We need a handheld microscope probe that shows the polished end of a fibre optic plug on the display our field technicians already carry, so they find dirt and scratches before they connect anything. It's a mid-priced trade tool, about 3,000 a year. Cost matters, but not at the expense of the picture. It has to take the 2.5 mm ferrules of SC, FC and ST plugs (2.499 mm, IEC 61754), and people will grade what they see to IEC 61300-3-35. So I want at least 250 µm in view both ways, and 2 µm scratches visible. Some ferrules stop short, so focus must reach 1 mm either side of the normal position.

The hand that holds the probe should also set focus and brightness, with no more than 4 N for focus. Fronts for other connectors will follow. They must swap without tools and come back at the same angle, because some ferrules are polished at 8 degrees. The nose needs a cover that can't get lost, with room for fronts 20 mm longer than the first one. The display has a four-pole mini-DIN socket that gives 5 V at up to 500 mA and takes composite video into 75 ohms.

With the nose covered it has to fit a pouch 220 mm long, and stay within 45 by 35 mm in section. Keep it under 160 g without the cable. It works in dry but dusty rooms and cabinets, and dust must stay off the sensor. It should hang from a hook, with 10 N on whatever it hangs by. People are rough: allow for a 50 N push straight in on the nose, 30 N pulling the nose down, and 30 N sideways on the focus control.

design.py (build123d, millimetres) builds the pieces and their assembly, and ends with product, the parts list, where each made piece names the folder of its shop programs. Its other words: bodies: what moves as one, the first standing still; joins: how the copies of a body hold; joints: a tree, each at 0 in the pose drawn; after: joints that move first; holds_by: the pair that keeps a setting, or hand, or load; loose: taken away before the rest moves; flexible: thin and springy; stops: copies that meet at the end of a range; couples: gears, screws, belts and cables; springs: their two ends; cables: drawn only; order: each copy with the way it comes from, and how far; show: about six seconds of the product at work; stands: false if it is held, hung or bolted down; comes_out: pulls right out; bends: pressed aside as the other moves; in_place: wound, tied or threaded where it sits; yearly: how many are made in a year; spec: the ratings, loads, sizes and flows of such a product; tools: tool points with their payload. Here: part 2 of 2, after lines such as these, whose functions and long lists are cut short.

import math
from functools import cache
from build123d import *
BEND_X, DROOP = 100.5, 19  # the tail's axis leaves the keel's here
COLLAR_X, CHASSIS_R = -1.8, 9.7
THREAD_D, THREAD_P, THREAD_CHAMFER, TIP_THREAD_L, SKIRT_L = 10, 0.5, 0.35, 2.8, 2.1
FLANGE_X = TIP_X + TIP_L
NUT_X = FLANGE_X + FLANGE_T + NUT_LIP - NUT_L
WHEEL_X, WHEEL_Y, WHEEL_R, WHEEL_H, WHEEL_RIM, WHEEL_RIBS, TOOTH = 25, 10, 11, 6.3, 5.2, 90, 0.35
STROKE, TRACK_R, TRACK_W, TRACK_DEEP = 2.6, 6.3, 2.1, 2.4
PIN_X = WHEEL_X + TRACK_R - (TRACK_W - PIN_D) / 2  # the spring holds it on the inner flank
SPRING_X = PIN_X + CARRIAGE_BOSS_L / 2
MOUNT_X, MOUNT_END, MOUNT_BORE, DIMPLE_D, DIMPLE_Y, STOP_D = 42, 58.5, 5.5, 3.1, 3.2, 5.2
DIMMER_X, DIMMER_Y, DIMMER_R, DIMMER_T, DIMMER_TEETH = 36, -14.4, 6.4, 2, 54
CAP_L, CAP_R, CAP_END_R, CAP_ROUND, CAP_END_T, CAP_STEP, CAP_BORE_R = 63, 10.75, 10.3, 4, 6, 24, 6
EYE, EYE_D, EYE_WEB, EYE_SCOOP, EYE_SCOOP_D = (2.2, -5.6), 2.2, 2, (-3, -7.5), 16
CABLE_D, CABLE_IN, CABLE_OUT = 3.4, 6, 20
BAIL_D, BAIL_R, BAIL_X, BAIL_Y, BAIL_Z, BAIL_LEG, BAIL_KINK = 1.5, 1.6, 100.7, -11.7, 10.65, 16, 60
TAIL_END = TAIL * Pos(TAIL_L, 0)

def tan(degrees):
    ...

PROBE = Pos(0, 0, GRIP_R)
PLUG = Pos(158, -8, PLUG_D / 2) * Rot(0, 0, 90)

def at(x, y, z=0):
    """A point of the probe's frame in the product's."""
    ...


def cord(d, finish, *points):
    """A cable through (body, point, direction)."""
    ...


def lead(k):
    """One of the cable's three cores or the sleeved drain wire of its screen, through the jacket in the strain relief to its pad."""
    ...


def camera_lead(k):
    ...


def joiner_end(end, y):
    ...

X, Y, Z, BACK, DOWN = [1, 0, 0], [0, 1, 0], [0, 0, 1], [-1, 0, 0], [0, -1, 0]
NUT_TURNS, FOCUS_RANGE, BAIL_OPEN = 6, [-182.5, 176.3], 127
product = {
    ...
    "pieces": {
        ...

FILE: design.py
        "Case screw": {"bought": "ISO4762 M1.6x8", "finish": "stainless steel"},
        "Long screw": {"bought": "ISO4762 M1.6x16", "finish": "stainless steel"},
        "Insert": {"bought": "INSERT M1.6x3"},
        "Cable": {"bought": "three-core shielded cable 3.4 mm, 1.5 m", "material": "PVC, with copper cores", "finish": "black rubber", "grams": 0.5},
        "Plug": {"bought": "moulded mini-DIN plug, 4 pins, 5 V 0.5 A from the display", "material": "PVC", "finish": "black plastic", "grams": 5},
        "Lanyard joiner": {"bought": "wrist lanyard, 3 mm braid with joiner and thin loop", "material": "acetal", "finish": "black plastic", "grams": 3},
    },

    "bodies": {
        "frame": ["Insert shell-1"],
        "wheel": ["Focus wheel-1", "Cam-1"],
        "carriage": ["Carriage-1", "Objective lens-1", "Follower pin-1"],
        "dimmer": ["Dimmer wheel-1", "Potentiometer shaft-1"],
        "nut": ["Nut-1"],
        "tip": ["Tip-1"],
        "cap": ["Cap-1"],
        "bail": ["Bail-1"],
    },
    "joins": [
        ["Barrel-1", "Chassis-1", "glue"], ["Objective lens-1", "Carriage-1", "glue"], ["Follower pin-1", "Carriage-1", "press"],
        ["Beam splitter-1", "Splitter mount-1", "glue"], ["Lamp holder-1", "Chassis-1", "glue"], ["Condenser lens-1", "Lamp holder-1", "glue"],
        ["Filter-1", "Chassis-1", "glue"], ["Lower grip-1", "Insert shell-1", "glue"], ["Grip-1", "Screw shell-1", "glue"],
        ["Focus wheel-1", "Cam-1", "glue"],  # slid on without strain; the epoxy keys into the knurl
        ["Dimmer wheel-1", "Potentiometer shaft-1", "press"],  # the flat drives it, and the keel's slot shuts it in
        ["LED-1", "Board-1", "solder"], ["Potentiometer-1", "Board-1", "solder"], ["Strain relief-1", "Cable-1", "overmould"],
        ["Strain relief-1", "Insert shell-1", "clamp"], ["Strain relief-1", "Screw shell-1", "clamp"],
        *[[f"Insert-{k}", "Insert shell-1", "press"] for k in (1, 2, 3, 4)],  # knurled and melted in
    ],
    "joints": [
        {"name": "cap", "type": "slide", "on": "frame", "moves": "cap", "at": at(COLLAR_X, 0), "axis": BACK, "range": [0, 40], "loose": True},
        {"name": "focus", "type": "hinge", "on": "frame", "moves": "wheel", "at": at(WHEEL_X, WHEEL_Y), "axis": Y, "range": FOCUS_RANGE, "holds_by": ["Wave washer-1", "Cam-1"]},  # greased
        {"name": "lens", "type": "slide", "on": "frame", "moves": "carriage", "at": at(PIN_X, 0), "axis": X, "range": [-STROKE * end / 360 for end in FOCUS_RANGE[::-1]]},  # greased
        {"name": "dimmer", "type": "hinge", "on": "frame", "moves": "dimmer", "at": at(DIMMER_X, DIMMER_Y), "axis": Z, "range": [-130, 130], "holds_by": ["Potentiometer-1", "Potentiometer shaft-1"]},
        # Six turns free the tip; after that the nut spins without end
        {"name": "nut", "type": "hinge", "on": "frame", "moves": "nut", "at": at(NUT_X, 0), "axis": X, "range": [0, 360 * NUT_TURNS], "after": {"cap": 40}},
        {"name": "tip", "type": "slide", "on": "frame", "moves": "tip", "at": at(FLANGE_X, 0), "axis": BACK, "range": [0, THREAD_P * NUT_TURNS], "comes_out": True},
        # The nubs hold the bail folded; once past them it swings freely
        {"name": "bail", "type": "hinge", "on": "frame", "moves": "bail", "at": at(BAIL_X, BAIL_Y), "axis": Z, "range": [0, BAIL_OPEN], "holds_by": ["Bail-1", "Screw shell-1"]},
    ],
    "stops": [
        *[{"joint": "focus", "at": end, "between": ["Cam-1", "Follower pin-1"]} for end in FOCUS_RANGE],
        {"joint": "bail", "at": BAIL_OPEN, "between": ["Bail-1", "Strain relief-1"]},
    ],
    "couples": [
        {"follows": "lens", "drive": "focus", "ratio": -STROKE / 360, "between": ["Follower pin-1", "Cam-1"]},
        {"follows": "tip", "drive": "nut", "ratio": THREAD_P / 360, "between": ["Tip-1", "Nut-1"]},
    ],
    "bends": [["Bail-1", "Screw shell-1"], ["Bail-1", "Insert shell-1"]],
    "springs": [{"copy": "Spring-1", "from": ["carriage", at(SPRING_X, 0)], "to": ["frame", at(MOUNT_X, 0)]}],
    "cables": [
        *map(lead, range(4)), *map(camera_lead, range(3)),
        cord(CABLE_D, "black rubber", ("frame", (PROBE * TAIL_END * Pos(CABLE_OUT, 0)).position, (1, -tan(DROOP), 0)), ("frame", (150, -24, 9), (1, 0.3, -0.5)), ("frame", PLUG.position, Y)),
        cord(3.2, "black fabric", ("frame", joiner_end(1, 1.3), (0.8, -0.5, 0)), ("frame", (-16.6, -39.7, 1.6), (1, -0.05, 0)), ("frame", (13.9, -38.2, 1.6), (1, 0.15, 0)),
             ("frame", (44.5, -32.3, 2.5), (1, 0.23, 0.1)), ("frame", (68, -25, 14), (1, 0.4, 0.7)), ("bail", (80, -18.7, 22.6), (1, 0.1, 0)), ("bail", (85, -22.4, 20), (0, -1, -0.7)),
             ("frame", (74.7, -26.5, 10), (-1, -0.25, -0.8)), ("frame", (50, -34.7, 1.6), (-1, -0.33, 0)), ("frame", (21.6, -43.1, 1.6), (-1, -0.2, 0)),
             ("frame", (-16.6, -44.3, 1.6), (-1, 0.13, 0)), ("frame", joiner_end(1, -1.3), (-0.8, 0.6, 0))),
        cord(0.8, "black fabric", ("frame", joiner_end(-1, 0.4), (-0.75, 0.65, 0.2)), ("cap", (-62.4, -10.8, 12), (-0.5, 0.8, 0.3)), ("cap", (-65.6, -7.6, 15), (0, 0.7, 0.7)),
             ("cap", at(COLLAR_X - CAP_L + EYE[0], EYE[1]), (0, 0, -1)), ("cap", (-63.4, -10, 11.6), (0.4, -0.9, -0.2)), ("frame", joiner_end(-1, -0.4), (0.75, -0.65, -0.2))),
    ],

    "order": [
        {"group": "slider", "steps": [{"put": ["Carriage-1"]}, {"put": ["Objective lens-1"], "from": BACK, "travel": 6}]},
        {"group": "splitter", "steps": [{"put": ["Splitter mount-1"]}, {"put": ["Beam splitter-1"], "from": [1, 1, 0], "travel": 8}]},
        {"group": "nose", "steps": [{"put": ["Barrel-1"]}, {"put": ["Nut-1"], "from": X, "travel": 20}]},
        {"group": "lamp", "steps": [{"put": ["Lamp holder-1"]}, {"put": ["Condenser lens-1"], "from": Y, "travel": 4}]},
        {"group": "pot", "steps": [{"put": ["Potentiometer-1", "Potentiometer shaft-1"]}, {"put": ["Dimmer wheel-1"], "from": Z, "travel": 4}]},
        {"group": "circuit", "steps": [{"put": ["Board-1"]}, {"put": ["@pot"], "from": Z, "travel": 5}, {"put": ["LED-1"], "from": Z, "travel": 5}]},
        {"group": "cord", "steps": [{"put": ["Cable-1"]}, {"put": ["Strain relief-1"], "in_place": "poured"}]},  # injection moulded over the jacket
        {"group": "optics", "steps": [
            {"put": ["Chassis-1"]},
            {"put": ["@nose"], "from": BACK, "travel": 12},
            {"put": ["@slider"], "from": X, "travel": 105},
            {"put": ["Follower pin-1"], "from": Y, "travel": 10},
            {"put": ["Spring-1"], "from": X, "travel": 45},
            {"put": ["@splitter"], "from": X, "travel": 42},
            {"put": ["Set screw-1"], "from": Y, "travel": 8},
            {"put": ["Cam-1"], "from": Y, "travel": 6},
            {"put": ["Wave washer-1"], "from": Y, "travel": 4},
            {"put": ["Cam post-1"], "from": Y, "travel": 12},
            {"put": ["Focus wheel-1"], "from": Y, "travel": 7},
            {"put": ["Filter-1"], "from": X, "travel": 6},
            {"put": ["Camera-1"], "from": X, "travel": 4},
            {"put": ["Washer-1", "Washer-2"], "from": X, "travel": 4},
            {"put": ["Camera screw-1", "Camera screw-2"], "from": X, "travel": 8},
            {"put": ["@lamp"], "from": DOWN, "travel": 6},
            {"put": ["@circuit"], "from": DOWN, "travel": 10}]},
        {"group": "lid", "steps": [{"put": ["Screw shell-1"]}, {"put": ["Grip-1"], "from": Z, "travel": 16}]},
        {"put": ["Insert shell-1"]},
        {"put": ["Lower grip-1"], "from": [0, 0, -1], "travel": 16},
        {"put": [f"Insert-{k}" for k in (1, 2, 3, 4)], "from": Z, "travel": 12},
        {"put": ["@optics"], "from": Z, "travel": 16},
        {"put": ["@cord"], "from": Z, "travel": 12},
        {"put": ["@lid"], "from": Z, "travel": 20},
        {"put": ["Long screw-1", "Case screw-1", "Case screw-2", "Case screw-3"], "from": Z, "travel": 24},
        {"put": ["Bail-1"], "from": DOWN, "travel": 14},  # one end is hooked in, then the other is sprung in
        {"put": ["Tip-1"], "from": BACK, "travel": 8},
        {"put": ["Cap-1"], "from": BACK, "travel": 40},
        {"put": ["Plug-1", "Lanyard joiner-1"], "from": Z, "travel": 10},  # the plug comes on the cable, and the lanyard is hitched on
    ],
    "spec": {
        "volts": 5, "watts": 0.5, "grams": 135,
        "mates": [["Tip-1", "2.5 mm ferrule"], ["Plug-1", "mini-DIN 4"]],
        "swap": {"pull": BACK, "grip": "Tip-1", "release": "nut", "tools": False, "undo": ["Nut-1"]},  # the cap comes off first
        "work": [{"drive": "focus", "by": "finger", "out": "lens", "travel": 2.5, "newtons": 3}],
        "loads": [{"on": "Tip-1", "newtons": 50, "way": X}, {"on": "Tip-1", "newtons": 30, "way": DOWN}, {"on": "Focus wheel-1", "newtons": 30, "way": Z},
                  {"on": "Bail-1", "newtons": 10, "way": DOWN}],
    },
    "show": [
        {"move": {"cap": 40}, "seconds": 1}, {"light": True, "seconds": 0.5}, {"move": {"dimmer": 100}, "seconds": 0.8},
        {"move": {"focus": 170}, "seconds": 1}, {"move": {"focus": -170}, "seconds": 1.5}, {"move": {"focus": 0, "bail": 100}, "seconds": 1.2},
    ],
}
